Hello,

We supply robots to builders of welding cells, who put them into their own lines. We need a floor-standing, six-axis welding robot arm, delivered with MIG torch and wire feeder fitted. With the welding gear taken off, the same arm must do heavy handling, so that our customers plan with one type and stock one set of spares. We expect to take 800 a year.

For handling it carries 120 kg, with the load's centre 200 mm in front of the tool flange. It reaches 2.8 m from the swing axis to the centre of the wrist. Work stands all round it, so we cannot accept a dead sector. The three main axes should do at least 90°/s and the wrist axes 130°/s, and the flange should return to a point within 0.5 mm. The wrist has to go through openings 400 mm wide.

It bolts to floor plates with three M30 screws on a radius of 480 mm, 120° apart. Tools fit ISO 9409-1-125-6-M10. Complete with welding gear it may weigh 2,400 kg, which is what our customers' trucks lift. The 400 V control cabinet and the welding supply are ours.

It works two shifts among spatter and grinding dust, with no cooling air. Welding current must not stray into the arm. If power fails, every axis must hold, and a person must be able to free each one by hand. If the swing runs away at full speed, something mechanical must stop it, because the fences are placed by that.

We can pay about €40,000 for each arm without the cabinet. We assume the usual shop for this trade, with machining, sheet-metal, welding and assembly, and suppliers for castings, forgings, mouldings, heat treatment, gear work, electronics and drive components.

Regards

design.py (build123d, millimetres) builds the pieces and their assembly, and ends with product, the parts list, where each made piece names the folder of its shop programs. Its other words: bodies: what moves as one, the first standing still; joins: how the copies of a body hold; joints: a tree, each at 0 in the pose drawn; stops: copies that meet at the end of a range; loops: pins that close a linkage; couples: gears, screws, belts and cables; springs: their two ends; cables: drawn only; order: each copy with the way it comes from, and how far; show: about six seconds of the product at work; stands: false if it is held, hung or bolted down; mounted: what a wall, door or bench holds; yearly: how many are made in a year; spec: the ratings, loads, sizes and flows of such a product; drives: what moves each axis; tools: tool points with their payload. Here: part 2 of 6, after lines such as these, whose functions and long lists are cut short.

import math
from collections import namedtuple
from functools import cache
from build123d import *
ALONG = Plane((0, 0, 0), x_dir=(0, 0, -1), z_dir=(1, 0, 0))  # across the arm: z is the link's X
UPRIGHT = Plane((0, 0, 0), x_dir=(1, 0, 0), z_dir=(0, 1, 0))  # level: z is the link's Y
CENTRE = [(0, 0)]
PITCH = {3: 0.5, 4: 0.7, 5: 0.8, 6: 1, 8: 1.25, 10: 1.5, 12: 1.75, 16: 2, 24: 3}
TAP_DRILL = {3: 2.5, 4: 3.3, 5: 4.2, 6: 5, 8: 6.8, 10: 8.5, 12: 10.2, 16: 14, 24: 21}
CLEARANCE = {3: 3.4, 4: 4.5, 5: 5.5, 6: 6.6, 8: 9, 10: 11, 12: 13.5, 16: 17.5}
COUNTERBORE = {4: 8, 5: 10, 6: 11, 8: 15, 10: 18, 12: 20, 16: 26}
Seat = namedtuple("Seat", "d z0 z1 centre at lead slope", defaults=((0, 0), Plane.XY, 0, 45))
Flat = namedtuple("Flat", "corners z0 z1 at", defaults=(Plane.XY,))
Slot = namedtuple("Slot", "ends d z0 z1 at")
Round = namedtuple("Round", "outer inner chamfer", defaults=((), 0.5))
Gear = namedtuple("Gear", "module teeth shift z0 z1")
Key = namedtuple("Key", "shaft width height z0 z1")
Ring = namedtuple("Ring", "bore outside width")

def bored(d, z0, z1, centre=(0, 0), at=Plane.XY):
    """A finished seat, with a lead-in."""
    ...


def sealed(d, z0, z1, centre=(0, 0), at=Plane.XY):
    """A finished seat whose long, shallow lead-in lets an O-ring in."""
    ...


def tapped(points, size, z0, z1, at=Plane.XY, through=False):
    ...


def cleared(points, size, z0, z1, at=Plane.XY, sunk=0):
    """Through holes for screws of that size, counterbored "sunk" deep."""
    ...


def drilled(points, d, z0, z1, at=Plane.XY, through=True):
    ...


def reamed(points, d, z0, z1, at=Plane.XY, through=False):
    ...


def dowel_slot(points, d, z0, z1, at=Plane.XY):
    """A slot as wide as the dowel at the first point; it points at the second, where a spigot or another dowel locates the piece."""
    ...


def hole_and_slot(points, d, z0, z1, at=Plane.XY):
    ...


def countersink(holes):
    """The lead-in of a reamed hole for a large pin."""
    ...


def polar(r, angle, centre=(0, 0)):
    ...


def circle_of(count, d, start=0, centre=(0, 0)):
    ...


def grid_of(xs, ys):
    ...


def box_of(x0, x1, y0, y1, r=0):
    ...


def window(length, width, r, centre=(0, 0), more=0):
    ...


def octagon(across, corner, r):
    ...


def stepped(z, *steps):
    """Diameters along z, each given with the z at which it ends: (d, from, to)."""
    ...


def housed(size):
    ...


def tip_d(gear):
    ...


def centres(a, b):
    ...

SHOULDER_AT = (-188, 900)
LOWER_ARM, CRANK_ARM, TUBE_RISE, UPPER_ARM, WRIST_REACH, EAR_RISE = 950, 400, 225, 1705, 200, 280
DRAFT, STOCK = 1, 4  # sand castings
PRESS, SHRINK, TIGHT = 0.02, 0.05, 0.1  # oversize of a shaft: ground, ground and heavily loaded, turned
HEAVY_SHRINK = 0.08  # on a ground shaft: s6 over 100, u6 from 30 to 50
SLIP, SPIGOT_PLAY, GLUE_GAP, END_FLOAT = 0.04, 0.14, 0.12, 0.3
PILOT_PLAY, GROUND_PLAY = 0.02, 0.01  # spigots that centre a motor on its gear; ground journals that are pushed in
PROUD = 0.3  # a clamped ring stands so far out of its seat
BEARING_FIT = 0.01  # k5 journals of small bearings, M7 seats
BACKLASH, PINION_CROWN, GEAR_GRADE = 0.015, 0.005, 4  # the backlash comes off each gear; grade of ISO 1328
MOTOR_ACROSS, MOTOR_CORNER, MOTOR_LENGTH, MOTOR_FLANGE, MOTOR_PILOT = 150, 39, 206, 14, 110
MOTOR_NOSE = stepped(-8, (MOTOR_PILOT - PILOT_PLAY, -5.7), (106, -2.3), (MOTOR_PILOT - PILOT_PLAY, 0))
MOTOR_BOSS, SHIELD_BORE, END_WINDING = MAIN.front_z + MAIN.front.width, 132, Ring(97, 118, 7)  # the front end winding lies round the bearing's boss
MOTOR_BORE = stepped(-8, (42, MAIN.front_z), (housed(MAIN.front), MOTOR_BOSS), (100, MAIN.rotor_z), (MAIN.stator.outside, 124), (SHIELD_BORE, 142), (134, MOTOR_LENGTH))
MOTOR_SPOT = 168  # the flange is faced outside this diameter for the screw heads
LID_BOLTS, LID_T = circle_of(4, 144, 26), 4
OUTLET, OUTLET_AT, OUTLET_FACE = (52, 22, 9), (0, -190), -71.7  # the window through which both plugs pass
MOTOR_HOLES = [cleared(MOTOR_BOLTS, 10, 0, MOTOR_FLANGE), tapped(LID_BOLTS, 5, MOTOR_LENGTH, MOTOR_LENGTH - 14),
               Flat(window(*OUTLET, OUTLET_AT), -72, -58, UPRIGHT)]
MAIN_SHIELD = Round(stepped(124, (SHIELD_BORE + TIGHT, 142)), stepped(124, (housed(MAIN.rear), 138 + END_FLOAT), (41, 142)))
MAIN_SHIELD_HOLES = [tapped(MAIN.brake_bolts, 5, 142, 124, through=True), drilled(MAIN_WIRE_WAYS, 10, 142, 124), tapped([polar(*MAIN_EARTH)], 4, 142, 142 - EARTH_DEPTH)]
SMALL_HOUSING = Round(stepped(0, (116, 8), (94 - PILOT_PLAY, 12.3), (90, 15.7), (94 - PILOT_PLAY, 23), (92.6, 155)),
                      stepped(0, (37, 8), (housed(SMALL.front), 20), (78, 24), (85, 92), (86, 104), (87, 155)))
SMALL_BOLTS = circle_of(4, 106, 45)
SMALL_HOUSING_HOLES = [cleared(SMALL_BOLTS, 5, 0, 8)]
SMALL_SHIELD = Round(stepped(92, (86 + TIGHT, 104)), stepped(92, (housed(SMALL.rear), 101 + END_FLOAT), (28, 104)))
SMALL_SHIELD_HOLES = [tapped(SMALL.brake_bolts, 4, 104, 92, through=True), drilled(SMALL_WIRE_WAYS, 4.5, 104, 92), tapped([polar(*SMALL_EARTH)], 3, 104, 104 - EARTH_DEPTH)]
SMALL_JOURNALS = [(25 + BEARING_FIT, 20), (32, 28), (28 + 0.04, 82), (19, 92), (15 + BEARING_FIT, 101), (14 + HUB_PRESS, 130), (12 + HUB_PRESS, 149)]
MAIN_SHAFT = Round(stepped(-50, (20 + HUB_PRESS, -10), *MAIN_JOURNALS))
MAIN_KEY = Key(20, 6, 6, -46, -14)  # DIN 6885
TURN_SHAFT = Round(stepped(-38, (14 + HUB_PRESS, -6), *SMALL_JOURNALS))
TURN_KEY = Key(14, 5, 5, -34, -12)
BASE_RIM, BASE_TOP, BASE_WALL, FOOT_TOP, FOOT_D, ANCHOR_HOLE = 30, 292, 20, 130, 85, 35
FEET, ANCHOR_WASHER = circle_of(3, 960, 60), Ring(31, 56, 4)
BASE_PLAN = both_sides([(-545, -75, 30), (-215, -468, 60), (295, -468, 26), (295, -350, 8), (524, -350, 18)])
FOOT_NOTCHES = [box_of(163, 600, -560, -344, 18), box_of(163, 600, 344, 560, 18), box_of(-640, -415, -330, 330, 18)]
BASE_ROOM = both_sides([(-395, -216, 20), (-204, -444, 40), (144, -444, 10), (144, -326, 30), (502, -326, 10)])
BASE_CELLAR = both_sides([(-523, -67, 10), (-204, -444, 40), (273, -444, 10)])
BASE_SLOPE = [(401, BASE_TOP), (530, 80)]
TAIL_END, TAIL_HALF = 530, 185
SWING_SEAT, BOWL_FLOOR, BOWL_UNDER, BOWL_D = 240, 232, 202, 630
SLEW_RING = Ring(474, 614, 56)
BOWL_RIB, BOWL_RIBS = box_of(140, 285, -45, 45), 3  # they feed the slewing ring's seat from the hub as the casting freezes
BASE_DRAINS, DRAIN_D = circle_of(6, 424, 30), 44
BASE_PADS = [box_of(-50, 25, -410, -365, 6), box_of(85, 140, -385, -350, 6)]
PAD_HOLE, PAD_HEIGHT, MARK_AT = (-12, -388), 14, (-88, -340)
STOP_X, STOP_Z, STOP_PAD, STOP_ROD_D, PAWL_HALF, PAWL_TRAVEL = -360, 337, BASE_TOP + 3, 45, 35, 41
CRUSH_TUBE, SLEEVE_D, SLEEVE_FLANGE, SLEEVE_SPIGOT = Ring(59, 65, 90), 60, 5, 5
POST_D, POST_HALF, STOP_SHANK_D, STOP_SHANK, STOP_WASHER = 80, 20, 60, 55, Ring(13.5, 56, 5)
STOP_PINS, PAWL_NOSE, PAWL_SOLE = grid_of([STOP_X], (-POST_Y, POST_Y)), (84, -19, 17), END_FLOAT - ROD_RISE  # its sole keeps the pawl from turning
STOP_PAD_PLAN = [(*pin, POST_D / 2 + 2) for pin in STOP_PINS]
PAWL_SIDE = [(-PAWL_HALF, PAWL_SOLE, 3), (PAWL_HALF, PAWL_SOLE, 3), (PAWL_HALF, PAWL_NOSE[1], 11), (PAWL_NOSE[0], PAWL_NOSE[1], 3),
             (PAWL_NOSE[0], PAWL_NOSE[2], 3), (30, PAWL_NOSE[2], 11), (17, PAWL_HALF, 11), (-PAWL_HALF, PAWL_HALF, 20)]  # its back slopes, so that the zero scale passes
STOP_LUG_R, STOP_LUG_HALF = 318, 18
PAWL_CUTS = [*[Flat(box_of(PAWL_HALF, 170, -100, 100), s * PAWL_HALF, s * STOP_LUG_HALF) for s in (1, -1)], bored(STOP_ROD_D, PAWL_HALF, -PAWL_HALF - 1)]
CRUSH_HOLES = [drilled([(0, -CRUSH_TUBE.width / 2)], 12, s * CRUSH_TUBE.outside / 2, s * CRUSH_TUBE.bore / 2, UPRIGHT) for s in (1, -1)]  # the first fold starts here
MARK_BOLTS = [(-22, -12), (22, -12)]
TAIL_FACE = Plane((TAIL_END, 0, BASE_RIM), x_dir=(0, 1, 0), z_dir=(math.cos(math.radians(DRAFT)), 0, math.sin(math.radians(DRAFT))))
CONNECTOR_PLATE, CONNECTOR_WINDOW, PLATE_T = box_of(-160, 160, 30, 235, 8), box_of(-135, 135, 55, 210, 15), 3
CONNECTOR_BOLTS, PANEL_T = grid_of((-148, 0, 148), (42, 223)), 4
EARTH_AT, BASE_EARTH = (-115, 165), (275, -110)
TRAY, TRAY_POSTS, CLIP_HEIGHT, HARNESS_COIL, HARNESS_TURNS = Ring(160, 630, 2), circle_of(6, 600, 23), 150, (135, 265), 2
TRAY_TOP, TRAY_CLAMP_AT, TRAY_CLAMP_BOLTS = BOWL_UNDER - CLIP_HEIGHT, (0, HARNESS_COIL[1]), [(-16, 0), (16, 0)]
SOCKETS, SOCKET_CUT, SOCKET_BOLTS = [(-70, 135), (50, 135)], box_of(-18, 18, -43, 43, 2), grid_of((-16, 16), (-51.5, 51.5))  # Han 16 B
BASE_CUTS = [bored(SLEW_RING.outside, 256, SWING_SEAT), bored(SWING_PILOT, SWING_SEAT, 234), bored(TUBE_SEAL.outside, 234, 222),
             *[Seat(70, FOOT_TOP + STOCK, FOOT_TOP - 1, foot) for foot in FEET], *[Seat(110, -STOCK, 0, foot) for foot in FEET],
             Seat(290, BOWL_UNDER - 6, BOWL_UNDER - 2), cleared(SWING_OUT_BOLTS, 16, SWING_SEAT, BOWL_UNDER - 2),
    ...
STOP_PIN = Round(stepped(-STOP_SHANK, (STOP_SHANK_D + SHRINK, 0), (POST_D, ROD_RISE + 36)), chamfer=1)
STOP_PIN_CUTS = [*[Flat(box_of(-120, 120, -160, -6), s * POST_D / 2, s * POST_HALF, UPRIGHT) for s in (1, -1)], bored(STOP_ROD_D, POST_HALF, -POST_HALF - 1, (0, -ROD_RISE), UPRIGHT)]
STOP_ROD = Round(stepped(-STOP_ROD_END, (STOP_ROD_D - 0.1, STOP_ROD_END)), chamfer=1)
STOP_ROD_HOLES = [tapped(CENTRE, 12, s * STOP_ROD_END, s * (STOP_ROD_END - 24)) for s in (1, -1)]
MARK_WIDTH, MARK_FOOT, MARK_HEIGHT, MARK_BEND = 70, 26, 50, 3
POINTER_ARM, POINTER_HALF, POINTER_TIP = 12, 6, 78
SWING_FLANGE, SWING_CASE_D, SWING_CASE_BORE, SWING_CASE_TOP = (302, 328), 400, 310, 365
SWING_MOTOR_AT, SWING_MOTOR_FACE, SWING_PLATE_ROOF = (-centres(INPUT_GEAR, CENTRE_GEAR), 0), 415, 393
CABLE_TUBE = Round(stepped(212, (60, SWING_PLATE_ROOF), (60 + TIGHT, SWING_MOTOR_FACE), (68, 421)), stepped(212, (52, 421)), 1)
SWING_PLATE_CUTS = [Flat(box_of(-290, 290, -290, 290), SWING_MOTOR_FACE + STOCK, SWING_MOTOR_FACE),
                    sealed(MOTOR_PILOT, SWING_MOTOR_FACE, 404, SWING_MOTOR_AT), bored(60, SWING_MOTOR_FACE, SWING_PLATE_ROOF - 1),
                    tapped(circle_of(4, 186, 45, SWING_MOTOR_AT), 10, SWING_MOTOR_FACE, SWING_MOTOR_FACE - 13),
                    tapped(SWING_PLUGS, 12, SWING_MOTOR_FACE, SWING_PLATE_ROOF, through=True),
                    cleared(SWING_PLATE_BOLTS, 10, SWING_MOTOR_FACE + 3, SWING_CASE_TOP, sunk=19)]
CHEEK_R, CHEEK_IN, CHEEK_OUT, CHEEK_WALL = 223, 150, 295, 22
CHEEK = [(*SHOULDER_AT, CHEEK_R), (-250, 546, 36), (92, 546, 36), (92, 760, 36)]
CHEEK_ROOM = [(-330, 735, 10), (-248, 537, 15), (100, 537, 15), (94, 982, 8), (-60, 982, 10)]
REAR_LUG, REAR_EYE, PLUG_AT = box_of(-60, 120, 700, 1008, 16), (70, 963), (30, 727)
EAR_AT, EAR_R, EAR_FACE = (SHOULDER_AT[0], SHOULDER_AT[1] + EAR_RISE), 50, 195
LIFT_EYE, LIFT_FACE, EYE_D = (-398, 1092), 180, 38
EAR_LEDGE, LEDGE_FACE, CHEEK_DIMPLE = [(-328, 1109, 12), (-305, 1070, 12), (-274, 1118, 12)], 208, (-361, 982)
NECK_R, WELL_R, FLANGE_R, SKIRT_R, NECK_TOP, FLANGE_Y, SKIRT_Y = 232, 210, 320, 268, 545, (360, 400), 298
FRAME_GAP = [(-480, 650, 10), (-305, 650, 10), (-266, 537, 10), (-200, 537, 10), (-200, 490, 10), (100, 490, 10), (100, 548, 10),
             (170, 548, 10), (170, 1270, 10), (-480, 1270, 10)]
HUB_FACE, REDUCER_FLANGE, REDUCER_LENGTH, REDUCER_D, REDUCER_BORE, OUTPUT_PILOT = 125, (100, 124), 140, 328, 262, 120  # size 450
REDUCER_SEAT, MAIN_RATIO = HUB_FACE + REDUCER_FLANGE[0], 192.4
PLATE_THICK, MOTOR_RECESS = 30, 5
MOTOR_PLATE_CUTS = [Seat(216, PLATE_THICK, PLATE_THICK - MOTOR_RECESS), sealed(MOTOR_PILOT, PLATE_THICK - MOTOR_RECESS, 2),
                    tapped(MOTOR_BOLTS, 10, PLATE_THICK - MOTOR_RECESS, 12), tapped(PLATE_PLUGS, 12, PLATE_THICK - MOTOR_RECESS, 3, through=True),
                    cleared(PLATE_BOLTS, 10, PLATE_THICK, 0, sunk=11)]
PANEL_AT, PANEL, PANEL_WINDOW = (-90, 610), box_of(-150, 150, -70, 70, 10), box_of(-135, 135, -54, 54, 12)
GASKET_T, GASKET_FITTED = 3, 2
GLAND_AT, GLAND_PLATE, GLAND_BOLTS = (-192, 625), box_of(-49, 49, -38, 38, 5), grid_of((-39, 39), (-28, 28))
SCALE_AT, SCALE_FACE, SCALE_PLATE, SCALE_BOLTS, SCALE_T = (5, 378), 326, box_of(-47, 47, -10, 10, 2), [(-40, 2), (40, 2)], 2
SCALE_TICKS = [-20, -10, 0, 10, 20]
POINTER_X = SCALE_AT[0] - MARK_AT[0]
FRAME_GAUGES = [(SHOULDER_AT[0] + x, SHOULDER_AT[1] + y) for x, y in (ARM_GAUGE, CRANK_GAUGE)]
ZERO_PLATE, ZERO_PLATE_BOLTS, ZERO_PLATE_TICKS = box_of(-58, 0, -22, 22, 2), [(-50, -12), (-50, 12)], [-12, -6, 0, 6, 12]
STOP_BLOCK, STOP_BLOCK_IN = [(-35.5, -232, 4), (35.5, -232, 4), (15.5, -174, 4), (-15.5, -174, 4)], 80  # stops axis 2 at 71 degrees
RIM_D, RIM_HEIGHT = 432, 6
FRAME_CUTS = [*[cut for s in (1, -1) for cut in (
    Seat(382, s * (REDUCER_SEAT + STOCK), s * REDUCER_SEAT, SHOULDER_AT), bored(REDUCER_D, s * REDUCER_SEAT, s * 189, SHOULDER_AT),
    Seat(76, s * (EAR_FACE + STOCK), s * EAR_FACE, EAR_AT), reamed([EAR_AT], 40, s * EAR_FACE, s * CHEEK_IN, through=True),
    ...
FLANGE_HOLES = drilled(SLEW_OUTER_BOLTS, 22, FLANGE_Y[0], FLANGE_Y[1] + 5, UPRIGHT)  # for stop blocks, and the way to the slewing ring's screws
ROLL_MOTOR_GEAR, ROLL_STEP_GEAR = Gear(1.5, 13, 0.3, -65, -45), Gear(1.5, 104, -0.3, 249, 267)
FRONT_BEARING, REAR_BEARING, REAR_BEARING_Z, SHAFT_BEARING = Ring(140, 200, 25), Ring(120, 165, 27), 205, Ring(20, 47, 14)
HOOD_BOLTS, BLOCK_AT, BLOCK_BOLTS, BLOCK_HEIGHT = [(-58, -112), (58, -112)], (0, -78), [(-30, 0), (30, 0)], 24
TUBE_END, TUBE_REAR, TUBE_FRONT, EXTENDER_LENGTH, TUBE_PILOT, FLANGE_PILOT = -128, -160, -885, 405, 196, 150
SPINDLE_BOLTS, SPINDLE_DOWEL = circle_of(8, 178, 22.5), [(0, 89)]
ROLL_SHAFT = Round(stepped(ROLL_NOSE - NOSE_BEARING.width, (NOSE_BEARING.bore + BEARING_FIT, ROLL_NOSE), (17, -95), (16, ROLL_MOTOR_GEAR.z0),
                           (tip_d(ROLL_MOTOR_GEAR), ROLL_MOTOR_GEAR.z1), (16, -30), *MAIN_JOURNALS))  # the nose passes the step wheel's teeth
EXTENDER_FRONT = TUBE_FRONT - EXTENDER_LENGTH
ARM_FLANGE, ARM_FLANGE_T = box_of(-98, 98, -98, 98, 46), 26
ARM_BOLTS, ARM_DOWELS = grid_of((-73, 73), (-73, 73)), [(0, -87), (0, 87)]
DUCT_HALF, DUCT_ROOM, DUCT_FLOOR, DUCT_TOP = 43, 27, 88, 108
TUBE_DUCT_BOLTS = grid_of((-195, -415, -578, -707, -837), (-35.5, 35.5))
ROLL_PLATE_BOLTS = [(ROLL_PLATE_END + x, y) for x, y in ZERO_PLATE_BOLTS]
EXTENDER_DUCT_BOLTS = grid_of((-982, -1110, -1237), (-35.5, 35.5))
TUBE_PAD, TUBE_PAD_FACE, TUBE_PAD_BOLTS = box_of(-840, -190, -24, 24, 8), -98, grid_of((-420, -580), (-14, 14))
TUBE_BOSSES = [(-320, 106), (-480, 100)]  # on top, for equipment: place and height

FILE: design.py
TUBE_HOLES = [tapped(SPINDLE_BOLTS, 10, TUBE_REAR, TUBE_REAR - 23, ALONG), reamed(SPINDLE_DOWEL, 10, TUBE_REAR, TUBE_REAR - 12, ALONG),
              tapped(ARM_BOLTS, 16, TUBE_FRONT, TUBE_FRONT + ARM_FLANGE_T, ALONG, through=True), reamed(ARM_DOWELS[:1], 10, TUBE_FRONT, TUBE_FRONT + 12, ALONG),
              tapped(TUBE_DUCT_BOLTS, 5, DUCT_TOP, DUCT_TOP - 11), tapped(ROLL_PLATE_BOLTS, 4, DUCT_TOP, DUCT_TOP - 9), tapped(TUBE_PAD_BOLTS, 8, TUBE_PAD_FACE, TUBE_PAD_FACE + 11),
              *[tapped(grid_of([x], (-15, 15)), 8, top, top - 11, UPRIGHT) for x, top in TUBE_BOSSES]]
EXTENDER_WASHER = Ring(17, 28, 2.5)
EXTENDER_SEATS = [(TUBE_FRONT - ARM_FLANGE_T - 30, TUBE_FRONT - ARM_FLANGE_T), (EXTENDER_FRONT + ARM_FLANGE_T, EXTENDER_FRONT + ARM_FLANGE_T + 30)]
EXTENDER_CUTS = [*[Flat(box_of(*x, *y, 9), s * 99, s * 57) for x in EXTENDER_SEATS for y in ((-125, -50), (50, 125)) for s in (1, -1)],
                 cleared(ARM_BOLTS, 16, TUBE_FRONT, TUBE_FRONT - ARM_FLANGE_T, ALONG), cleared(ARM_BOLTS, 16, EXTENDER_FRONT, EXTENDER_FRONT + ARM_FLANGE_T, ALONG),
                 reamed(ARM_DOWELS[:1], 10, TUBE_FRONT, TUBE_FRONT - 13, ALONG), tapped(EXTENDER_DUCT_BOLTS, 5, DUCT_TOP, DUCT_TOP - 11)]
EXTENDER_DOWEL_CUTS = hole_and_slot(ARM_DOWELS, 10, EXTENDER_FRONT, EXTENDER_FRONT + 12, ALONG)
EXTENDER_HOLES = [drilled(grid_of((-990, -1185), (-16, 16)), 9, s * DUCT_FLOOR, s * 66) for s in (1, -1)]  # for equipment

# ---------------------------------------------------------------- wrist
WRIST_LENGTH, TILT_HALF, GAP_HALF, SIDE_FACE = UPPER_ARM + EXTENDER_FRONT, 81, 84, 132
BEND_FLOOR, BEND_RIM, BEND_BACK, BEND_MOTOR_FACE = -108, -164, -183, -92
BEND_MOTOR_GEAR, FIRST_GEAR = Gear(1.5, 14, 0.2, -36, -19), Gear(1.5, 96, -0.2, -127, -112)
SECOND_PINION_GEAR, SECOND_GEAR = Gear(2, 19, 0, -159, -143), Gear(2, 85, 0, -158, -144)
LAST_PINION_GEAR, BEND_GEAR = Gear(3, 17, 0.3, -144, -111), Gear(3, 66, -0.3, -142, -112)
LAST_AT = (centres(BEND_GEAR, LAST_PINION_GEAR), 0)
FIRST_AT = (LAST_AT[0] + centres(SECOND_GEAR, SECOND_PINION_GEAR), 0)
BEND_MOTOR_AT = (FIRST_AT[0] + centres(FIRST_GEAR, BEND_MOTOR_GEAR), 0)
FIRST_BEARING = Ring(15, 35, 11)
BEND_JOURNALS, BEND_SHOULDERS = [(FIRST_BEARING, FIRST_AT), (SHAFT_BEARING, LAST_AT)], (BEND_FLOOR + 2, BEND_RIM)
FORK_SIDE = [(0, 0, 95), (368, -74, 24), (368, 74, 24)]
BEND_CASE, BEND_WALL = [(0, 0, 120), (170, 0, 117), (305, 0, 82), (170, 0, 117)], 14
BEND_COVER_BOLTS = [(-113, 0), (380, 0), *[(x, s * y) for x, y in (polar(113, 130), (18, 112.5), (180, 109.5), (315, 74.5)) for s in (1, -1)]]
BEND_COVER_DOWELS, BEND_PLUGS = [(85, -111.5), (85, 111.5)], [(305, 42), (305, -42)]
TILT_BEARING, TRUNNION_BEARING, TILT_BEARING_Z, TRUNNION_BEARING_Z = Ring(100, 140, 16), Ring(60, 85, 13), -104, 87
KEEPER_BOLTS, KEEPER_LAND, KEEPER_FACE, KEEPER_SUNK = circle_of(12, 152, 15), TILT_BEARING_Z + PROUD, -111, 4
TILT_SHOULDER, FORK_SHOULDER, KEEPER_D = 109, 129, 164  # the abutments of an RB10016
KEEPER = Round(stepped(KEEPER_FACE, (KEEPER_D, TILT_BEARING_Z)), stepped(KEEPER_FACE, (FORK_SHOULDER, TILT_BEARING_Z)))
KEEPER_HOLES = [cleared(KEEPER_BOLTS, 4, KEEPER_FACE, TILT_BEARING_Z, sunk=KEEPER_SUNK)]
COIL_FLOOR, COIL_R, TILT_GAUGE = 104, 50, [(-58, 0)]  # under the side cover, the leads of motor 6 lie in a coil that opens and closes with axis 5
SIDE_COVER_R, SIDE_COVER_TOP, RAMP = 91, 158, (135, 185)
SIDE_COVER_BOLTS = circle_of(4, 164, 45) + [(117, -34), (117, 34)]
MOTOR_COVER = [(RAMP[1] + 0.5, -89, 26), (372, -89, 26), (372, -DUCT_HALF - 1, 3), (343, -DUCT_HALF - 1, 3)]
MOTOR_COVER_BOLTS, MOTOR_COVER_TOP, MOTOR_COVER_RIB = grid_of((202, 342), (-74, 74)), 118, 128
WRIST_BLOCK_AT, WRIST_EARTH, MOTOR_COVER_PLUG, MOTOR_COVER_MOUNTS = (246, -35), (310, -25), (249, 53), [(283, -57), (283, 57)]
FORK_CUTS = [Flat(box_of(-180, 470, -180, 180), BEND_RIM - STOCK, BEND_RIM), Seat(KEEPER_D + 2, BEND_FLOOR, KEEPER_LAND),
             bored(housed(TILT_BEARING), KEEPER_LAND, TILT_BEARING_Z + TILT_BEARING.width), bored(housed(TRUNNION_BEARING), GAP_HALF, TRUNNION_BEARING_Z + TRUNNION_BEARING.width),
             *[bored(housed(size), BEND_FLOOR, BEND_SHOULDERS[0] + size.width, shaft_at) for size, shaft_at in BEND_JOURNALS],
             Seat(117, BEND_FLOOR, BEND_MOTOR_FACE + 8, BEND_MOTOR_AT), sealed(94, BEND_MOTOR_FACE + 8, -67, BEND_MOTOR_AT),
             tapped(circle_of(4, 106, 45, BEND_MOTOR_AT), 5, BEND_MOTOR_FACE + 8, BEND_MOTOR_FACE + 18), tapped(KEEPER_BOLTS, 4, KEEPER_LAND, TILT_BEARING_Z + 9),
             reamed(TILT_GAUGE, 6, COIL_FLOOR, GAP_HALF, through=True), tapped([(396, 0)], 12, -99, -81),
             tapped(BEND_COVER_BOLTS, 5, BEND_RIM, BEND_RIM + 14),
             Flat(box_of(-180, RAMP[0], -180, 180), SIDE_FACE + STOCK, SIDE_FACE), Flat(box_of(RAMP[1], 500, -180, 180), DUCT_TOP + STOCK, DUCT_TOP),
             Flat(box_of(WRIST_LENGTH, WRIST_LENGTH + 90, -190, 190), DUCT_TOP, -100),
             tapped(SIDE_COVER_BOLTS, 5, SIDE_FACE, SIDE_FACE - 12), tapped(MOTOR_COVER_BOLTS, 8, DUCT_TOP, DUCT_TOP - 15),
             tapped(ARM_BOLTS, 16, WRIST_LENGTH, WRIST_LENGTH - 28, ALONG), reamed(ARM_DOWELS, 10, WRIST_LENGTH, WRIST_LENGTH - 13, ALONG)]
FORK_DRAINS = [drilled([(396, -34), (396, 34)], 9, z, math.copysign(44, z)) for z in (DUCT_TOP + STOCK, -99)]  # they also hold the casting on the table
BEND_DOWEL_HOLES = reamed(BEND_COVER_DOWELS, 6, BEND_RIM, BEND_RIM + 10)
BEND_COVER_CUTS = [Flat(box_of(-180, 470, -180, 180), BEND_RIM + 3, BEND_RIM), *hole_and_slot(BEND_COVER_DOWELS, 6, BEND_RIM, BEND_RIM - 8),
                   *[bored(housed(size), BEND_RIM, BEND_RIM - size.width - END_FLOAT, shaft_at) for size, shaft_at in BEND_JOURNALS],
                   cleared(BEND_COVER_BOLTS, 5, BEND_BACK, BEND_RIM, sunk=10), tapped(BEND_PLUGS, 12, BEND_BACK, BEND_RIM, through=True)]
SIDE_COVER_CUTS = [Flat(box_of(-170, 210, -170, 170), SIDE_FACE - 3, SIDE_FACE), cleared(SIDE_COVER_BOLTS, 5, SIDE_COVER_TOP, SIDE_FACE, sunk=15)]
MOTOR_COVER_CUTS = [Flat(box_of(110, 450, -170, 170), DUCT_TOP - 3, DUCT_TOP), cleared(MOTOR_COVER_BOLTS, 8, MOTOR_COVER_TOP, DUCT_TOP, sunk=6)]
MOTOR_COVER_THREADS = [tapped([MOTOR_COVER_PLUG], 12, MOTOR_COVER_TOP, DUCT_TOP, through=True), tapped(MOTOR_COVER_MOUNTS, 6, MOTOR_COVER_TOP, MOTOR_COVER_TOP - 5),
                       tapped([(WRIST_BLOCK_AT[0] + x, WRIST_BLOCK_AT[1]) for x, _ in BLOCK_BOLTS] + [WRIST_EARTH], 4, DUCT_TOP, DUCT_TOP + 10)]
BEND_SHAFT = Round(stepped(-36, (tip_d(BEND_MOTOR_GEAR), -19), (16, -1), *SMALL_JOURNALS), chamfer=0.3)
FIRST_SEAT, SECOND_SEAT = 28, 44  # shrunk on, the wheels hold 190 and 690 Nm or more without their keys; the peaks are 92 and 400
FIRST_WHEEL = Round(stepped(-127, (tip_d(FIRST_GEAR), -112)), stepped(-127, (FIRST_SEAT, -112)))
SECOND_PINION = Round(stepped(-174.5, (FIRST_BEARING.bore + BEARING_FIT, BEND_SHOULDERS[1]), (20, -159), (tip_d(SECOND_PINION_GEAR), -143), (32, -127),
                              (FIRST_SEAT + SHRINK, -110), (20, BEND_SHOULDERS[0]), (FIRST_BEARING.bore + BEARING_FIT, -95.5)))
FIRST_KEY = Key(FIRST_SEAT, 8, 7, -126, -112)
SECOND_WHEEL = Round(stepped(-162, (70, -158), (tip_d(SECOND_GEAR), -144)), stepped(-162, (SECOND_SEAT, -144)))
LAST_PINION = Round(stepped(-177.5, (SHAFT_BEARING.bore + BEARING_FIT, BEND_SHOULDERS[1]), (26, -162), (SECOND_SEAT + HEAVY_SHRINK, -144),
                            (tip_d(LAST_PINION_GEAR), -111), (26, BEND_SHOULDERS[0]), (SHAFT_BEARING.bore + BEARING_FIT, -92.5)))
SECOND_KEY = Key(SECOND_SEAT, 8, 7, -160, -146)
TILT_SEAT, WHEEL_BOLTS, TRUNNION_BOLTS = TILT_HALF - 4, circle_of(10, 80, 18), circle_of(4, 43, 45)  # the wheel's screws hold 2,100 Nm by friction
WHEEL_DOWEL, WHEEL_SUNK = [(20, 0)], 22
BEND_WHEEL = Round(stepped(BEND_GEAR.z0, (tip_d(BEND_GEAR), BEND_GEAR.z1), (TILT_SHOULDER, TILT_BEARING_Z), (TILT_BEARING.bore + PRESS, -87), (TILT_BEARING.bore - SLIP, -TILT_SEAT)))
BEND_WHEEL_HOLES = [cleared(WHEEL_BOLTS, 10, BEND_GEAR.z0, -TILT_SEAT, sunk=WHEEL_SUNK), dowel_slot(WHEEL_DOWEL + CENTRE, 10, -TILT_SEAT, -TILT_SEAT - 13)]
# The spacer is ground to suit, 0.02 longer than its gap, so that the wheel's screws also clamp the tilt bearing's inner ring
TILT_SPACER = Round(stepped(TILT_BEARING_Z + TILT_BEARING.width, (TILT_SHOULDER, 1 - TILT_HALF)), stepped(TILT_BEARING_Z + TILT_BEARING.width, (100.2, 1 - TILT_HALF)))
TRUNNION = Round(stepped(TILT_SEAT, (TRUNNION_BEARING.bore - GROUND_PLAY, 103), (68, 107)), stepped(TILT_SEAT, (26, 107)), 1)  # floats in its bearing
TRUNNION_HOLES = [cleared(TRUNNION_BOLTS, 6, 107, TILT_SEAT)]
TILT_FRONT, TILT_REAR, TURN_MOTOR_FACE, TURN_RATIO = -150, 75, -92, 81
TILT_SHAPE = [(81, TILT_FRONT - STOCK, 0), (82, -128, 4), (97, -120, 6), (97, -70, 60), (70, 30, 60), (65, TILT_REAR + STOCK, 0)]
TILT_TURNED = Round(stepped(TILT_FRONT, (220, TILT_REAR)), stepped(TILT_FRONT, (130, -110), (117, TURN_MOTOR_FACE + 8), (94, -59), (90, TILT_REAR)), 1.5)
TURN_PLATE_END = -175.5
TURN_BOLTS, CAP_BOLTS, CARRIER_BOLTS = circle_of(8, 145, 22.5), circle_of(3, 114, 90), circle_of(6, 60, 30)
TILT_CUTS = [Seat(TILT_SHOULDER + 0.4, -TILT_HALF, 1 - TILT_HALF), bored(TILT_BEARING.bore, 1 - TILT_HALF, -TILT_SEAT), bored(TRUNNION_BEARING.bore, TILT_HALF, TILT_SEAT),
             tapped(WHEEL_BOLTS, 10, -TILT_SEAT, 20 - TILT_SEAT), reamed(TILT_GAUGE, 6, TILT_HALF - 1, TILT_HALF - 11),
             tapped([(TURN_PLATE_END - x, y) for x, y in ZERO_PLATE_BOLTS], 4, TILT_HALF - 1, TILT_HALF - 9),
             reamed(WHEEL_DOWEL, 10, -TILT_SEAT, 12 - TILT_SEAT), tapped(TRUNNION_BOLTS, 6, TILT_SEAT, TILT_SEAT - 12),
             tapped(TURN_BOLTS, 6, TILT_FRONT, TILT_FRONT + 15, ALONG), tapped(SMALL_BOLTS, 5, TURN_MOTOR_FACE + 8, TURN_MOTOR_FACE + 22, ALONG),
             tapped(CAP_BOLTS, 5, TILT_REAR, TILT_REAR - 12, ALONG)]
TILT_CAP = Round(stepped(TILT_REAR, (130, 126)), stepped(TILT_REAR, (100, 121)), 1)
TILT_CAP_HOLES = [cleared(CAP_BOLTS, 5, 126, TILT_REAR, sunk=16)]
# The tool flange's face is that of ISO 9409-1-125-6-M10; z runs toward the tool from here on
TOOL_FLANGE = Round(stepped(-24, (160, 0)), stepped(-24, (32, -6), (80, 0)), 1)
TOOL_BOLTS, TOOL_DOWEL, CARRIER_DOWEL = circle_of(6, 125, 30), [(62.5, 0)], [(-47, 0)]
TOOL_FLANGE_HOLES = [tapped(TOOL_BOLTS, 10, 0, -24, through=True), reamed(TOOL_DOWEL, 10, 0, -12),
                     drilled([(20, 0)], 2, 80, 79, ALONG, through=False), cleared(CARRIER_BOLTS, 10, -6, -24, sunk=10.5)]  # with the zero mark
TOOL_FLANGE_SLOT = dowel_slot(CARRIER_DOWEL + CENTRE, 6, -24, -16)

# ---------------------------------------------------------------- welding equipment
INSULATOR = Round(stepped(-5, (80 - 0.1, 0), (160, 18)), chamfer=1)
SENSOR_BOLTS, MOUNT_BOLTS, SENSOR_FLANGE, SENSOR_END = circle_of(4, 87, 45), circle_of(4, 56, 45), 32, 78
TOOL_WASHER = Ring(10.5, 20, 2)
INSULATOR_HOLES = [*[Seat(22, 18, 5.5, bolt) for bolt in TOOL_BOLTS], cleared(TOOL_BOLTS, 10, 18, 0), tapped(SENSOR_BOLTS, 6, 18, 4.5), reamed(TOOL_DOWEL, 10, 18, 0, through=True)]
TORCH_MOUNT, LUG_BOLTS = Round(stepped(SENSOR_END, (104, 92)), chamfer=1), [(0, -36), (0, 36)]
TORCH_MOUNT_HOLES = [cleared(MOUNT_BOLTS, 6, 92, SENSOR_END, sunk=6.5), cleared(LUG_BOLTS, 6, SENSOR_END, 92, sunk=6.5)]
LUG_PIVOT, LUG_HALF, TORCH_ARM_T = (-345, 22), 10, 8
LUG_DOWEL, DOWEL_STEM = (-358, 30), 52  # dowels keep the torch from turning on its two screws
LUG_SIDE = [(-292, 48, 0), (-372, 48, 24), (-372, -4, 24), (-314, -8, 8), (-312, -46, 4), (-292, -46, 0)]
LUG_HOLES = [cleared([LUG_PIVOT], 8, LUG_HALF, -LUG_HALF, sunk=3), tapped(LUG_BOLTS, 6, -292, -307, ALONG), reamed([LUG_DOWEL], 6, -LUG_HALF, -2)]
TORCH_AT, TORCH_ANGLE, TORCH_GRIP, CLAMP_STEM, CLAMP_HALF = (-415, 130), 187, 34, 70, 12
CLAMP_PIVOT, CLAMP_DOWEL = (polar(stem, TORCH_ANGLE + 90, TORCH_AT) for stem in (CLAMP_STEM, DOWEL_STEM))
NECK_START, NECK_BEND_R, NECK_BEND, NOZZLE_LENGTH = 58, 220, 22, 92
CLAMP_BORE = Seat(TORCH_GRIP, CLAMP_HALF, -CLAMP_HALF - 1)
CLAMP_HOLES = [cleared([(0, CLAMP_STEM)], 8, -LUG_HALF, LUG_HALF, ALONG, sunk=3), cleared([(0, -31)], 5, -LUG_HALF, -1, ALONG), tapped([(0, -31)], 5, LUG_HALF, 1, ALONG, through=True),
               reamed([(0, DOWEL_STEM)], 6, LUG_HALF, 2, ALONG)]
BAR, POST_SPAN, CROSS_SPAN, SPUR_LENGTH = 30, (-118, 135), (-50, 165), 160
BOOM_D, BOOM_WALL, BOOM_SPAN, BOOM_Y = 42, 4, (-1190, 560), 195
PIPE_CLAMP, PIPE_BOLTS, FEEDER_CLAMPS = (85, 30, 30), [(-30, 0), (30, 0)], (-935, -341)  # DIN 3015-2, group 3
FEEDER_PLATE, FEEDER_PLATE_T, FEEDER_FEET = box_of(-955, -321, -70, 70, 8), 10, grid_of((-860, -400), (-50, 50))
FEEDER_BOX, FEEDER_HALF, FEEDER_OUTLET = box_of(-915, -345, 268, 440, 10), 95, (-1150, 362)
HOSE_D, HOSE_RING, HOSE_CLAMP_BOLT = 50, Ring(52, 92, 34), 140
HOLDER_RING_AT, HOLDER_Z, HOLDER_WASHER = (-682, 1021), 230, Ring(13.5, 56, 5)
HOSE_RING_AT, HOSE_RING_ANGLE = (-104, 215, 215), 52

# ---------------------------------------------------------------- boards behind the panel
BOARD_T, SPACER = 1.6, 20
MEASURING_AT, MEASURING_BOARD, MEASURING_BOLTS = (72, 0), (116, 98), grid_of((-53, 53), (-44, 44))
BRAKE_AT, BRAKE_BOARD, BRAKE_BOLTS = (-24, 0), (68, 98), grid_of((-29, 29), (-44, 44))
BUTTONS, BUTTON_THREAD, BUTTON_PINS, BUTTON_NUT = grid_of((-10, 10), (-22, 0, 22)), (12, 0.75), (5.08, 1.3), 2  # pins: pitch, hole
BATTERY_AT, POWER_BLOCK_BOLTS = (-79, 14), [(-43, 0), (43, 0)]
MEASURING_PLUGS = {"base": (35, -41), "resolver 1": (12, -41), "resolver 2": (-12, -41), "resolver 3": (-36, -41), "upper arm": (12, 41), "battery": (-36, 41)}
BRAKE_PLUG, FOOT_T = (0, 41), 4

# ---------------------------------------------------------------- split grommets that grip the cables: their hole, and (x, y, d) of each cable
TUBE_GROMMET, ELBOW_GROMMET, ELBOW_OUTLET = (52, [(0, 9, 20), (0, -12, 12)]), (36, [(0, 8, 16), (0, -9, 12)]), (160, 68)
HOOD_GROMMET = (54, [(-8, -3, 16), (9, -3, 12), (5, 15, 9), (-5, 15, 9)])
FORK_GROMMET = (124, [(-7, -48, 8), (7, -48, 6), (-7, 48, 8), (7, 48, 6)])
# the far cheek is a closed bay for the boards; these two are the ways through its inner wall
POWER_INLET, POWER_GROMMET = (-205, 605), (70, [(0, -20, 20), (-8, 9, 16), (10, 1, 9), (6, 25, 9)])
SIGNAL_INLET, SIGNAL_GROMMET = (-10, 625), (56, [(11, -10, 12), (6, 13, 12), (-13, -10, 9), (-12, 10, 9)])


# ================================================================ sketches and features
def outline(corners):
    """A face through corners (x, y, radius)."""
    points, joints = [Vector(x, y) for x, y, _ in corners], []
    for k, (_, _, r) in enumerate(corners):
        p = points[k]
        a, b = (points[k - 1] - p).normalized(), (points[(k + 1) % len(points)] - p).normalized()
        half = math.radians(a.get_angle(b)) / 2
        joints.append([p + a * r / math.tan(half), p + (a + b).normalized() * (r / math.sin(half) - r), p + b * r / math.tan(half)] if r else [p])
    return closed(joints)


def wrap(circles, less=0):
    """A face whose edge runs anticlockwise round circles (x, y, radius) like a belt; a negative radius is a hollow."""
    circles = [(x, y, r - less) for x, y, r in circles]
    normals = [math.degrees(math.atan2(b[1] - a[1], b[0] - a[0]) - math.acos((a[2] - b[2]) / math.dist(a[:2], b[:2])))
               for a, b in zip(circles, circles[1:] + circles[:1])]
    joints = []
    for k, (x, y, r) in enumerate(circles):
        sweep_angle = (normals[k] - normals[k - 1]) % math.copysign(360, r)
        joints.append([Vector(polar(r, normals[k - 1] + sweep_angle * f, (x, y))) for f in (0, 0.5, 1)])
    return closed(joints)


def closed(joints):
    edges = []
    for joint, following in zip(joints, joints[1:] + joints[:1]):
        if len(joint) == 3:
            edges.append(Edge.make_three_point_arc(*joint))
        edges.append(Edge.make_line(joint[-1], following[0]))
    face = Face(Wire(edges))
    return face if face.normal_at().Z > 0 else closed([joint[::-1] for joint in reversed(joints)])


def disc(d, centre=(0, 0)):
    return Face(Wire.make_circle(d / 2, Plane((*centre, 0))))


def prism(face, z0, z1, at=Plane.XY, mode=Mode.ADD):
    extrude(at.offset(z0) * face, amount=z1 - z0, dir=at.z_dir, mode=mode)


def tapered(face, z0, z1, edge=0, draft=DRAFT):
    """A cast body that narrows from z0 to z1, its far edge rounded."""
    solid = Solid.extrude(face, (0, 0, abs(z1 - z0)))
    solid = solid.draft(solid.faces().sort_by(Axis.Z)[1:-1], Plane.XY, draft)
    if edge:
        solid = solid.fillet(edge, solid.faces().sort_by(Axis.Z)[-1].edges())
    return (solid if z1 > z0 else solid.mirror(Plane.XY)).translate((0, 0, z0))


def drafted(face, near, far, edge=0, mode=Mode.ADD):
    """A cast body with draft to both sides of the parting plane z = 0."""
    add(tapered(face, 0, near, edge).fuse(tapered(face, 0, far, edge)), mode=mode)


def spun(shape, at=Plane.XY, mode=Mode.ADD):
    """A solid of revolution under the line (radius, z, fillet)."""
    revolve(at.location * (Plane.XZ * outline([(0, shape[0][1], 0), *shape, (0, shape[-1][1], 0)])), Axis(at.origin, at.z_dir), mode=mode)


def half_section(piece):
    """Corners (radius, z) of a turned piece, with a lead-in chamfer on every outside corner."""
    outer = [(d / 2, z) for d, *ends in piece.outer for z in ends]
    inner = [(d / 2, z) for d, *ends in piece.inner for z in ends] or [(0, outer[0][1]), (0, outer[-1][1])]
    if inner[0][1] > outer[0][1]:
        inner = [(0, outer[0][1]), (0, inner[0][1]), *inner]
    if inner[-1][1] < outer[-1][1]:
        inner = [*inner, (0, inner[-1][1]), (0, outer[-1][1])]
    corners, points = [Vector(p) for p in dict.fromkeys(outer + inner[::-1])], []
    for k, p in enumerate(corners):
        a, b = corners[k - 1] - p, corners[(k + 1) % len(corners)] - p
        size = min(piece.chamfer, math.floor(4 * min(a.length, b.length)) / 10)
        points += [p + a.normalized() * size, p + b.normalized() * size] if p.X >= 6 and size >= 0.3 and b.cross(a).Z > 0 else [p]
    return [(p.X, p.Y) for p in points]


def turned(piece, at=Plane.XY, mode=Mode.ADD):
    revolve(at.location * (Plane.XZ * outline([(r, z, 0) for r, z in half_section(piece)])), Axis(at.origin, at.z_dir), mode=mode)


def sleeve(bore, outside, z0, z1, chamfer=0.5, at=Plane.XY):
    turned(Round(stepped(z0, (outside, z1)), stepped(z0, (bore, z1)) if bore else (), chamfer), at)


def machine(features):
    """Takes seats, flats, slots and holes out of the piece in hand."""
    for feature in features:
        way = math.copysign(1, feature.z1 - feature.z0)
        if isinstance(feature, Flat):
            prism(outline(feature.corners), feature.z0 - way, feature.z1, feature.at, Mode.SUBTRACT)
        elif isinstance(feature, Slot):
            prism(wrap([(*end, feature.d / 2) for end in feature.ends]), feature.z0 - way, feature.z1, feature.at, Mode.SUBTRACT)
        elif isinstance(feature, Seat):
            r, lead, flare = feature.d / 2, feature.lead, math.tan(math.radians(feature.slope))
            mouth = [(r + (lead + 1) * flare, feature.z0 - way, 0), (r, feature.z0 + lead * way, 0)] if lead else [(r, feature.z0 - way, 0)]
            spun([*mouth, (r, feature.z1, 0)], Plane(feature.at.location * Pos(*feature.centre)), Mode.SUBTRACT)
        else:
            depth = abs(feature.z1 - feature.z0) + feature.through
            steps = [(CLEARANCE[feature.d] if feature.kind == "clear" else feature.d, depth)]
            if feature.sunk:
                steps.insert(0, (COUNTERBORE[feature.d], feature.sunk))
            if feature.kind == "tap" and not feature.through:
                steps.append((TAP_DRILL[feature.d], depth + 2 * PITCH[feature.d]))
            side = [(d / 2, feature.z0 + way * z, 0) for d, *ends in stepped(-1, *steps) for z in ends]
            if lead := countersink(feature):
                side[:1] = [(feature.d / 2 + lead + 1, feature.z0 - way, 0), (feature.d / 2, feature.z0 + lead * way, 0)]
            hole = Solid.revolve(Plane.XZ * outline([(0, side[0][1], 0), *side, (0, side[-1][1], 0)]), 360, Axis.Z)
            add([feature.at.location * Pos(*point) * hole for point in feature.points], mode=Mode.SUBTRACT)


def half_tooth(gear, r):
    """Half the angle that an involute tooth of 20 degrees covers at a radius."""
    angle = math.radians(20)
    thick = (math.pi / 2 + 2 * gear.shift * math.tan(angle) - BACKLASH / gear.module) / gear.teeth + math.tan(angle) - angle
    pressure = math.acos(min(gear.module * gear.teeth / 2 * math.cos(angle) / r, 1))
    return math.degrees(thick - math.tan(pressure) + pressure)

def cut_teeth(gear):
    """A tooth stands on +X."""
    m, z = gear.module, gear.teeth
    root, tip = tip_d(gear) / 2 - 2.25 * m, tip_d(gear) / 2 + 0.1 * m
    foot = root + 0.24 * m
    flank = [(r, half_tooth(gear, r)) for r in (foot + (tip - foot) * k / 4 for k in range(5))]
    toe = min(flank[0][1] + math.degrees(0.2 * m / root), 170 / z)
    left, right = [polar(r, a) for r, a in flank], [polar(r, 360 / z - a) for r, a in flank]
    floor = [left[0], polar(root, toe), polar(root, 360 / z - toe), right[0]]
    mouth = [right[-1], polar(tip + m, 180 / z), left[-1]]
    gap = Face(Wire([Edge.make_spline(left), Edge.make_spline(right), *[Edge.make_line(a, b) for line in (floor, mouth) for a, b in zip(line, line[1:])]]))
    with PolarLocations(0, z):
        add(Solid.extrude(Pos(0, 0, gear.z0) * gap, (0, 0, gear.z1 - gear.z0)), clean=False, mode=Mode.SUBTRACT)


def key_face(key):
    return wrap([(0, -key.z1 + key.width / 2, key.width / 2), (0, -key.z0 - key.width / 2, key.width / 2)])


def key_floor(key):
    return key.shaft / 2 - 0.6 * key.height


def cut_key_seat(key):
    prism(key_face(key), key_floor(key), key.shaft, UPRIGHT, Mode.SUBTRACT)


def cut_keyway(key, z0, z1):
    prism(outline(box_of(0, key_floor(key) + key.height + 0.3, -key.width / 2, key.width / 2)), z0, z1, mode=Mode.SUBTRACT)


def plate(corners, thickness, *holes):
    """A flat piece with groups of round holes (points, diameter)."""
    prism(outline(corners), 0, thickness)
    machine([drilled(points, d, thickness, 0) for points, d in holes])


def about(centre, points):
    return [(centre[0] + x, centre[1] + y) for x, y in points]


# ================================================================ motors
def motor_housing_pattern():
    with BuildPart() as part:
        add(tapered(outline(box_of(-75, 75, -75, 75, 5)), -11, MOTOR_FLANGE + 2))
        add(tapered(outline(octagon(MOTOR_ACROSS - 1.5, MOTOR_CORNER, 8)), MOTOR_FLANGE, MOTOR_LENGTH + 3, draft=0.75))
        spun([(18, -11, 0), (19, MOTOR_BOSS + 3, 0), (35, MOTOR_BOSS + 3, 2), (37, 6, 4), (61, 6, 4), (65, MOTOR_LENGTH + 3, 0)], mode=Mode.SUBTRACT)
    return part.part


def make_main_motor_housing():
    with BuildPart() as part:
        add(motor_housing_pattern())
        turned(Round(MOTOR_NOSE + stepped(0, (230, MOTOR_FLANGE), (MOTOR_SPOT, MOTOR_LENGTH)), MOTOR_BORE), mode=Mode.INTERSECT)
        machine(MOTOR_HOLES)
    return part.part


def make_motor_lid():
    with BuildPart() as part:
        plate(octagon(144, MOTOR_CORNER - 1.5, 5), LID_T, (LID_BOLTS, CLEARANCE[5]))
    return part.part


def make_lid_gasket():
    with BuildPart() as part:
        plate(octagon(144, MOTOR_CORNER - 1.5, 5), GASKET_T, (LID_BOLTS, CLEARANCE[5]), (CENTRE, MOTOR_BORE[-1][0]))
    return part.part


def make_main_motor_shield():
    with BuildPart() as part:
        turned(MAIN_SHIELD)
        machine(MAIN_SHIELD_HOLES)
    return part.part


def make_main_motor_shaft():
    with BuildPart() as part:
        turned(MAIN_SHAFT)
        cut_key_seat(MAIN_KEY)
    return part.part


def make_roll_motor_shaft():
    with BuildPart() as part:
        turned(ROLL_SHAFT)
        cut_teeth(ROLL_MOTOR_GEAR)
    return part.part


def make_wrist_motor_housing():
    with BuildPart() as part:
        turned(SMALL_HOUSING)
        machine(SMALL_HOUSING_HOLES)
    return part.part


def make_wrist_motor_shield():
    with BuildPart() as part:
        turned(SMALL_SHIELD)
        machine(SMALL_SHIELD_HOLES)
    return part.part


def make_bend_motor_shaft():
    with BuildPart() as part:
        turned(BEND_SHAFT)
        cut_teeth(BEND_MOTOR_GEAR)
    return part.part


def make_turn_motor_shaft():
    with BuildPart() as part:
        turned(TURN_SHAFT)
        cut_key_seat(TURN_KEY)
    return part.part


# ================================================================ base and axis 1
def behind_slope(less):
    (x0, z0), (x1, z1) = BASE_SLOPE
    return outline([(x0 - less, z0 + 1, 0), (x1 - less, z1, 0), (x1 + 50, z1, 0), (x1 + 50, z0 + 1, 0)])


@cache
def base_pattern():
    with BuildPart() as part:
        add(tapered(outline(BASE_PLAN), BASE_RIM, BASE_TOP, 7))
        prism(behind_slope(0), -400, 400, Plane.XZ, Mode.SUBTRACT)
        add(tapered(outline(box_of(300, TAIL_END, -TAIL_HALF, TAIL_HALF, 16)), BASE_RIM, BASE_TOP - 2, 7))
        for notch in FOOT_NOTCHES:
            add(tapered(outline(notch), BASE_TOP + 1, FOOT_TOP + 3, 6), mode=Mode.SUBTRACT)
        for foot in FEET:
            add(tapered(disc(FOOT_D, foot), BASE_RIM, -STOCK, draft=3))
        for pad in BASE_PADS:
            add(tapered(outline(pad), BASE_TOP - 1, BASE_TOP + PAD_HEIGHT, 2, 5))
        add(tapered(wrap(STOP_PAD_PLAN), BASE_TOP - 1, STOP_PAD + STOCK, draft=5))
    return part.part


@cache
def base_core():
    with BuildPart() as part:
        prism(outline(BASE_ROOM), -20, BASE_TOP - BASE_WALL)
        prism(behind_slope(24), -400, 400, Plane.XZ, Mode.SUBTRACT)
        prism(outline(box_of(300, TAIL_END - 24, 22 - TAIL_HALF, TAIL_HALF - 22, 12)), -20, BASE_TOP - BASE_WALL - 2)
        prism(outline(BASE_CELLAR), -20, FOOT_TOP - BASE_WALL)
        spun([(BOWL_D / 2 + BASE_WALL, BOWL_UNDER, 20), (BOWL_D / 2 + BASE_WALL, BASE_TOP, 0)], mode=Mode.SUBTRACT)
        prism(disc(280), BOWL_UNDER - 6, BOWL_UNDER, mode=Mode.SUBTRACT)
        for pin in STOP_PINS:
            prism(disc(STOP_SHANK_D + 36, pin), STOP_PAD - STOP_SHANK - 12, BASE_TOP, mode=Mode.SUBTRACT)
        for foot in FEET:
            prism(disc(FOOT_D + 2, foot), -30, FOOT_TOP, mode=Mode.SUBTRACT)
            add(tapered(disc(ANCHOR_HOLE + 6, foot), -20, FOOT_TOP + 25))
        spun([(300, BOWL_FLOOR, 0), (300, SWING_SEAT + STOCK, 0), (303, SWING_SEAT + STOCK, 0), (303, 256, 0), (BOWL_D / 2, 256, 3), (BOWL_D / 2, BASE_TOP, 0), (BOWL_D / 2 - 3, BASE_TOP + 25, 0)])
        turned(Round(stepped(BOWL_FLOOR - 5, (620, SWING_SEAT + STOCK)), stepped(BOWL_FLOOR - 5, (546, SWING_SEAT + STOCK)), 0), mode=Mode.SUBTRACT)
        for land in [disc(304), *[Rot(Z=360 * k / BOWL_RIBS) * outline(BOWL_RIB) for k in range(BOWL_RIBS)]]:
            prism(land, BOWL_FLOOR - 5, SWING_SEAT + STOCK, mode=Mode.SUBTRACT)
        for centre, d in [((0, 0), 70), *[(drain, DRAIN_D) for drain in BASE_DRAINS]]:
            prism(disc(d, centre), BOWL_UNDER - 20, BASE_TOP)
        prism(outline(CONNECTOR_WINDOW), -40, 0.5, TAIL_FACE)
    return part.part


def make_base():
    with BuildPart() as part:
        add(base_pattern())
        add(base_core(), mode=Mode.SUBTRACT)
        machine(BASE_CUTS)
    return part.part


def connector_threads():
    return [tapped([EARTH_AT, *(bolt for socket in SOCKETS for bolt in about(socket, SOCKET_BOLTS))], 4, PANEL_T, 0, through=True)]


def make_connector_plate():
    with BuildPart() as part:
        plate(CONNECTOR_PLATE, PANEL_T, (CONNECTOR_BOLTS, CLEARANCE[6]))
        for socket in SOCKETS:
            prism(Pos(*socket) * outline(SOCKET_CUT), 0, PANEL_T, mode=Mode.SUBTRACT)
        machine(connector_threads())
    return part.part


def make_stop_pin():
    with BuildPart() as part:
        turned(STOP_PIN)
        machine(STOP_PIN_CUTS)
    return part.part


def make_stop_rod():
    with BuildPart() as part:
        turned(STOP_ROD)
        machine(STOP_ROD_HOLES)
    return part.part


def make_crush_tube():
    with BuildPart() as part:
        sleeve(CRUSH_TUBE.bore, CRUSH_TUBE.outside, 0, CRUSH_TUBE.width, chamfer=0)
        machine(CRUSH_HOLES)
    return part.part


def make_stop_pawl():
    with BuildPart() as part:
        prism(outline(PAWL_SIDE), -PAWL_HALF, PAWL_HALF)
        machine(PAWL_CUTS)
    return part.part


def make_cable_tray():
    with BuildPart() as part:
        sleeve(TRAY.bore, TRAY.outside, 0, TRAY.width, chamfer=0)
        machine([cleared(TRAY_POSTS + about(TRAY_CLAMP_AT, TRAY_CLAMP_BOLTS), 6, TRAY.width, 0)])
    return part.part


def pointer_corners():
    """The zero bracket's pointer, as (x, height), from its root outward and back."""
    root, low, shoulder = MARK_WIDTH / 2, MARK_HEIGHT - POINTER_ARM, POINTER_TIP - 2 * POINTER_HALF
    return [(root, low), (POINTER_X + POINTER_HALF, low), (POINTER_X + POINTER_HALF, shoulder), (POINTER_X + 0.5, POINTER_TIP), (POINTER_X - 0.5, POINTER_TIP),
            (POINTER_X - POINTER_HALF, shoulder), (POINTER_X - POINTER_HALF, MARK_HEIGHT), (root, MARK_HEIGHT)]


def angle_section(foot, height, t, r):
    return outline([(-foot, 0, 0), (r + t, 0, r + t), (r + t, height, 0), (r, height, 0), (r, t, r), (-foot, t, 0)])


def make_zero_bracket():
    t, r = PLATE_T, MARK_BEND
    with BuildPart() as part:
        prism(angle_section(MARK_FOOT, MARK_HEIGHT, t, r), -MARK_WIDTH / 2, MARK_WIDTH / 2, Plane.YZ)
        prism(outline([(x, z, 0) for x, z in pointer_corners()]), -r - t, -r, Plane.XZ)  # it stands under the scale's middle at zero
        machine([cleared(MARK_BOLTS, 6, t, 0)])
    return part.part


def make_zero_scale():
    with BuildPart() as part:
        plate(SCALE_PLATE, SCALE_T, (SCALE_BOLTS, CLEARANCE[4]))
        for x in SCALE_TICKS:
            prism(outline(box_of(x - 0.1, x + 0.1, -9, -2 if x else 6)), SCALE_T - 0.3, SCALE_T, mode=Mode.SUBTRACT)
    return part.part


def plate_ticks():
    return [((-10 if y else -20, y), (-1, y)) for y in ZERO_PLATE_TICKS]


def make_zero_plate():
    with BuildPart() as part:
        plate(ZERO_PLATE, SCALE_T, (ZERO_PLATE_BOLTS, CLEARANCE[4]))
        for (x0, y), (x1, _) in plate_ticks():
            prism(outline(box_of(x0, x1, y - 0.1, y + 0.1)), SCALE_T - 0.3, SCALE_T, mode=Mode.SUBTRACT)
    return part.part


def swing_motor_plate_pattern():
    r = SWING_CASE_D / 2
    with BuildPart() as part:
        spun([(141, SWING_PLATE_ROOF, 8), (144, SWING_CASE_TOP - 8, 0), (r - 1, SWING_CASE_TOP - 8, 0), (r - 2.5, SWING_MOTOR_FACE + 3, 2)])
        spun([(49, SWING_PLATE_ROOF - 40, 0), (51, SWING_MOTOR_FACE + 9, 0)], Plane((*SWING_MOTOR_AT, 0)), Mode.SUBTRACT)
    return part.part


def make_swing_motor_plate():
    with BuildPart() as part:
        add(swing_motor_plate_pattern())
        turned(Round(stepped(SWING_CASE_TOP - 4, (SWING_CASE_BORE - PILOT_PLAY, SWING_CASE_TOP), (420, 430))), mode=Mode.INTERSECT)
        machine(SWING_PLATE_CUTS)
    return part.part


def make_cable_tube():
    with BuildPart() as part:
        turned(CABLE_TUBE)
    return part.part


# ================================================================ frame
@cache
def frame_pattern():
    with BuildPart() as part:
        drafted(wrap(CHEEK), CHEEK_OUT, -CHEEK_OUT, 8)
        drafted(outline(REAR_LUG), CHEEK_OUT - 14, 14 - CHEEK_OUT, 8)
        drafted(outline(box_of(-296, -100, 514, 655, 24)), 215, 12 - CHEEK_OUT, 10)
        drafted(wrap([(*EAR_AT, EAR_R), (-290, 1152, -42), (-270, 1060, 20), (-106, 1060, 20), (-86, 1152, -42)]), EAR_FACE + 3, -EAR_FACE - 3, 5)
        drafted(wrap([(*LIFT_EYE, EAR_R), (-395, 930, 10), (-280, 1092, 10)]), LIFT_FACE, -LIFT_FACE, 5)
        drafted(wrap(EAR_LEDGE), LEDGE_FACE, -LEDGE_FACE, 4)
        spun([(SKIRT_R, SKIRT_Y - 9, 0), (SKIRT_R, FLANGE_Y[0], 6), (FLANGE_R - 2, FLANGE_Y[0], 0), (FLANGE_R, FLANGE_Y[0] + 2, 0),
              (FLANGE_R, FLANGE_Y[1] - 2, 0), (FLANGE_R - 2, FLANGE_Y[1], 0), (NECK_R, FLANGE_Y[1], 10), (NECK_R, NECK_TOP, 10)], UPRIGHT)
        add(tapered(outline(box_of(SCALE_AT[0] - 52, SCALE_AT[0] + 52, FLANGE_Y[0] + 2, FLANGE_Y[1] + 5, 4)), 270, SCALE_FACE))
        add(tapered(disc(62, PLUG_AT), CHEEK_OUT - 1, CHEEK_OUT + 4, draft=20))
        add(tapered(disc(RIM_D, SHOULDER_AT), CHEEK_OUT - 12, CHEEK_OUT + RIM_HEIGHT, 3, 5))
        drafted(outline(box_of(SKIRT_R - 10, STOP_LUG_R, STOP_Z + PAWL_NOSE[1], FLANGE_Y[0] + 10, 3)), STOP_LUG_HALF, -STOP_LUG_HALF, 2)
    return part.part


@cache
def frame_core():
    shoulder = Plane((*SHOULDER_AT, 0))
    with BuildPart() as part:
        for s in (1, -1):
            prism(outline(CHEEK_ROOM), s * (CHEEK_IN + CHEEK_WALL), s * (CHEEK_OUT - 32))
        for centre, d in ((SHOULDER_AT, 436), (REAR_EYE, 68), (PLUG_AT, 64), (FRAME_GAUGES[1], 64)):
            prism(disc(d, centre), -CHEEK_OUT, CHEEK_OUT, mode=Mode.SUBTRACT)
        drafted(outline(FRAME_GAP), CHEEK_IN, -CHEEK_IN, 6)
        spun([(232, SKIRT_Y - 40, 0), (232, SWING_FLANGE[1] - STOCK, 0), (196, SWING_FLANGE[1] - STOCK, 0), (196, FLANGE_Y[0], 0), (WELL_R - 3, FLANGE_Y[0], 0),
              (WELL_R, FLANGE_Y[0] + 3, 0), (WELL_R, NECK_TOP - CHEEK_WALL, 10)], UPRIGHT)
        prism(outline(box_of(-215, 60, 552, 650, 20)), 0, 200)
        for centre, (hole, _) in ((POWER_INLET, POWER_GROMMET), (SIGNAL_INLET, SIGNAL_GROMMET)):
            prism(disc(hole, centre), -200, 0)
        for s in (1, -1):
            spun([(170, s * 140, 0), (170, s * 190, 0), (160, s * 190, 0), (160, s * (REDUCER_SEAT + STOCK), 0), (194, s * (REDUCER_SEAT + STOCK), 0),
                  (197, s * (REDUCER_SEAT + STOCK + 3), 0), (198, s * (CHEEK_OUT + RIM_HEIGHT * (s > 0)), 0), (195, s * (CHEEK_OUT + 30), 0)], shoulder)
            prism(outline(STOP_BLOCK), s * STOP_BLOCK_IN, s * (CHEEK_IN + 1), shoulder, Mode.SUBTRACT)
        for centre, reach in ((REAR_EYE, CHEEK_OUT - 13), (PLUG_AT, CHEEK_OUT + 5), (LIFT_EYE, LIFT_FACE + 1)):
            prism(disc(EYE_D, centre), -reach, reach)
        prism(Pos(*PANEL_AT) * outline(PANEL_WINDOW), -CHEEK_OUT - 1, -240)
        prism(disc(60, GLAND_AT), 240, CHEEK_OUT + 1)
        add(tapered(disc(16, CHEEK_DIMPLE), 1 - CHEEK_IN, -CHEEK_IN - 10, draft=10))
    return part.part


def make_frame():
    with BuildPart() as part:
        add(frame_pattern())
        add(frame_core(), mode=Mode.SUBTRACT)
        turned(Round(stepped(SKIRT_Y - 5, (SLEW_RING.bore - 0.08, SKIRT_Y), (1400, 1300))), UPRIGHT, Mode.INTERSECT)
        machine([*FRAME_CUTS, FLANGE_HOLES])
    return part.part


def motor_plate_pattern():
    with BuildPart() as part:
        spun([(112, 3, 5), (116, -8, 0), (REDUCER_D / 2 + 0.2, -8, 0), (REDUCER_D / 2 - 0.8, PLATE_THICK, 2)])
        spun([(49, 0, 0), (51, PLATE_THICK + 1, 0)], mode=Mode.SUBTRACT)
    return part.part


def make_motor_plate():
    with BuildPart() as part:
        add(motor_plate_pattern())
        turned(Round(stepped(-4, (REDUCER_BORE - PILOT_PLAY, 0), (350, 40))), mode=Mode.INTERSECT)
        machine(MOTOR_PLATE_CUTS)
    return part.part


def make_gland_plate():
    with BuildPart() as part:
        plate(GLAND_PLATE, PLATE_T, (GLAND_BOLTS, CLEARANCE[6]))
        prism(outline(window(*OUTLET)), 0, PLATE_T, mode=Mode.SUBTRACT)
    return part.part
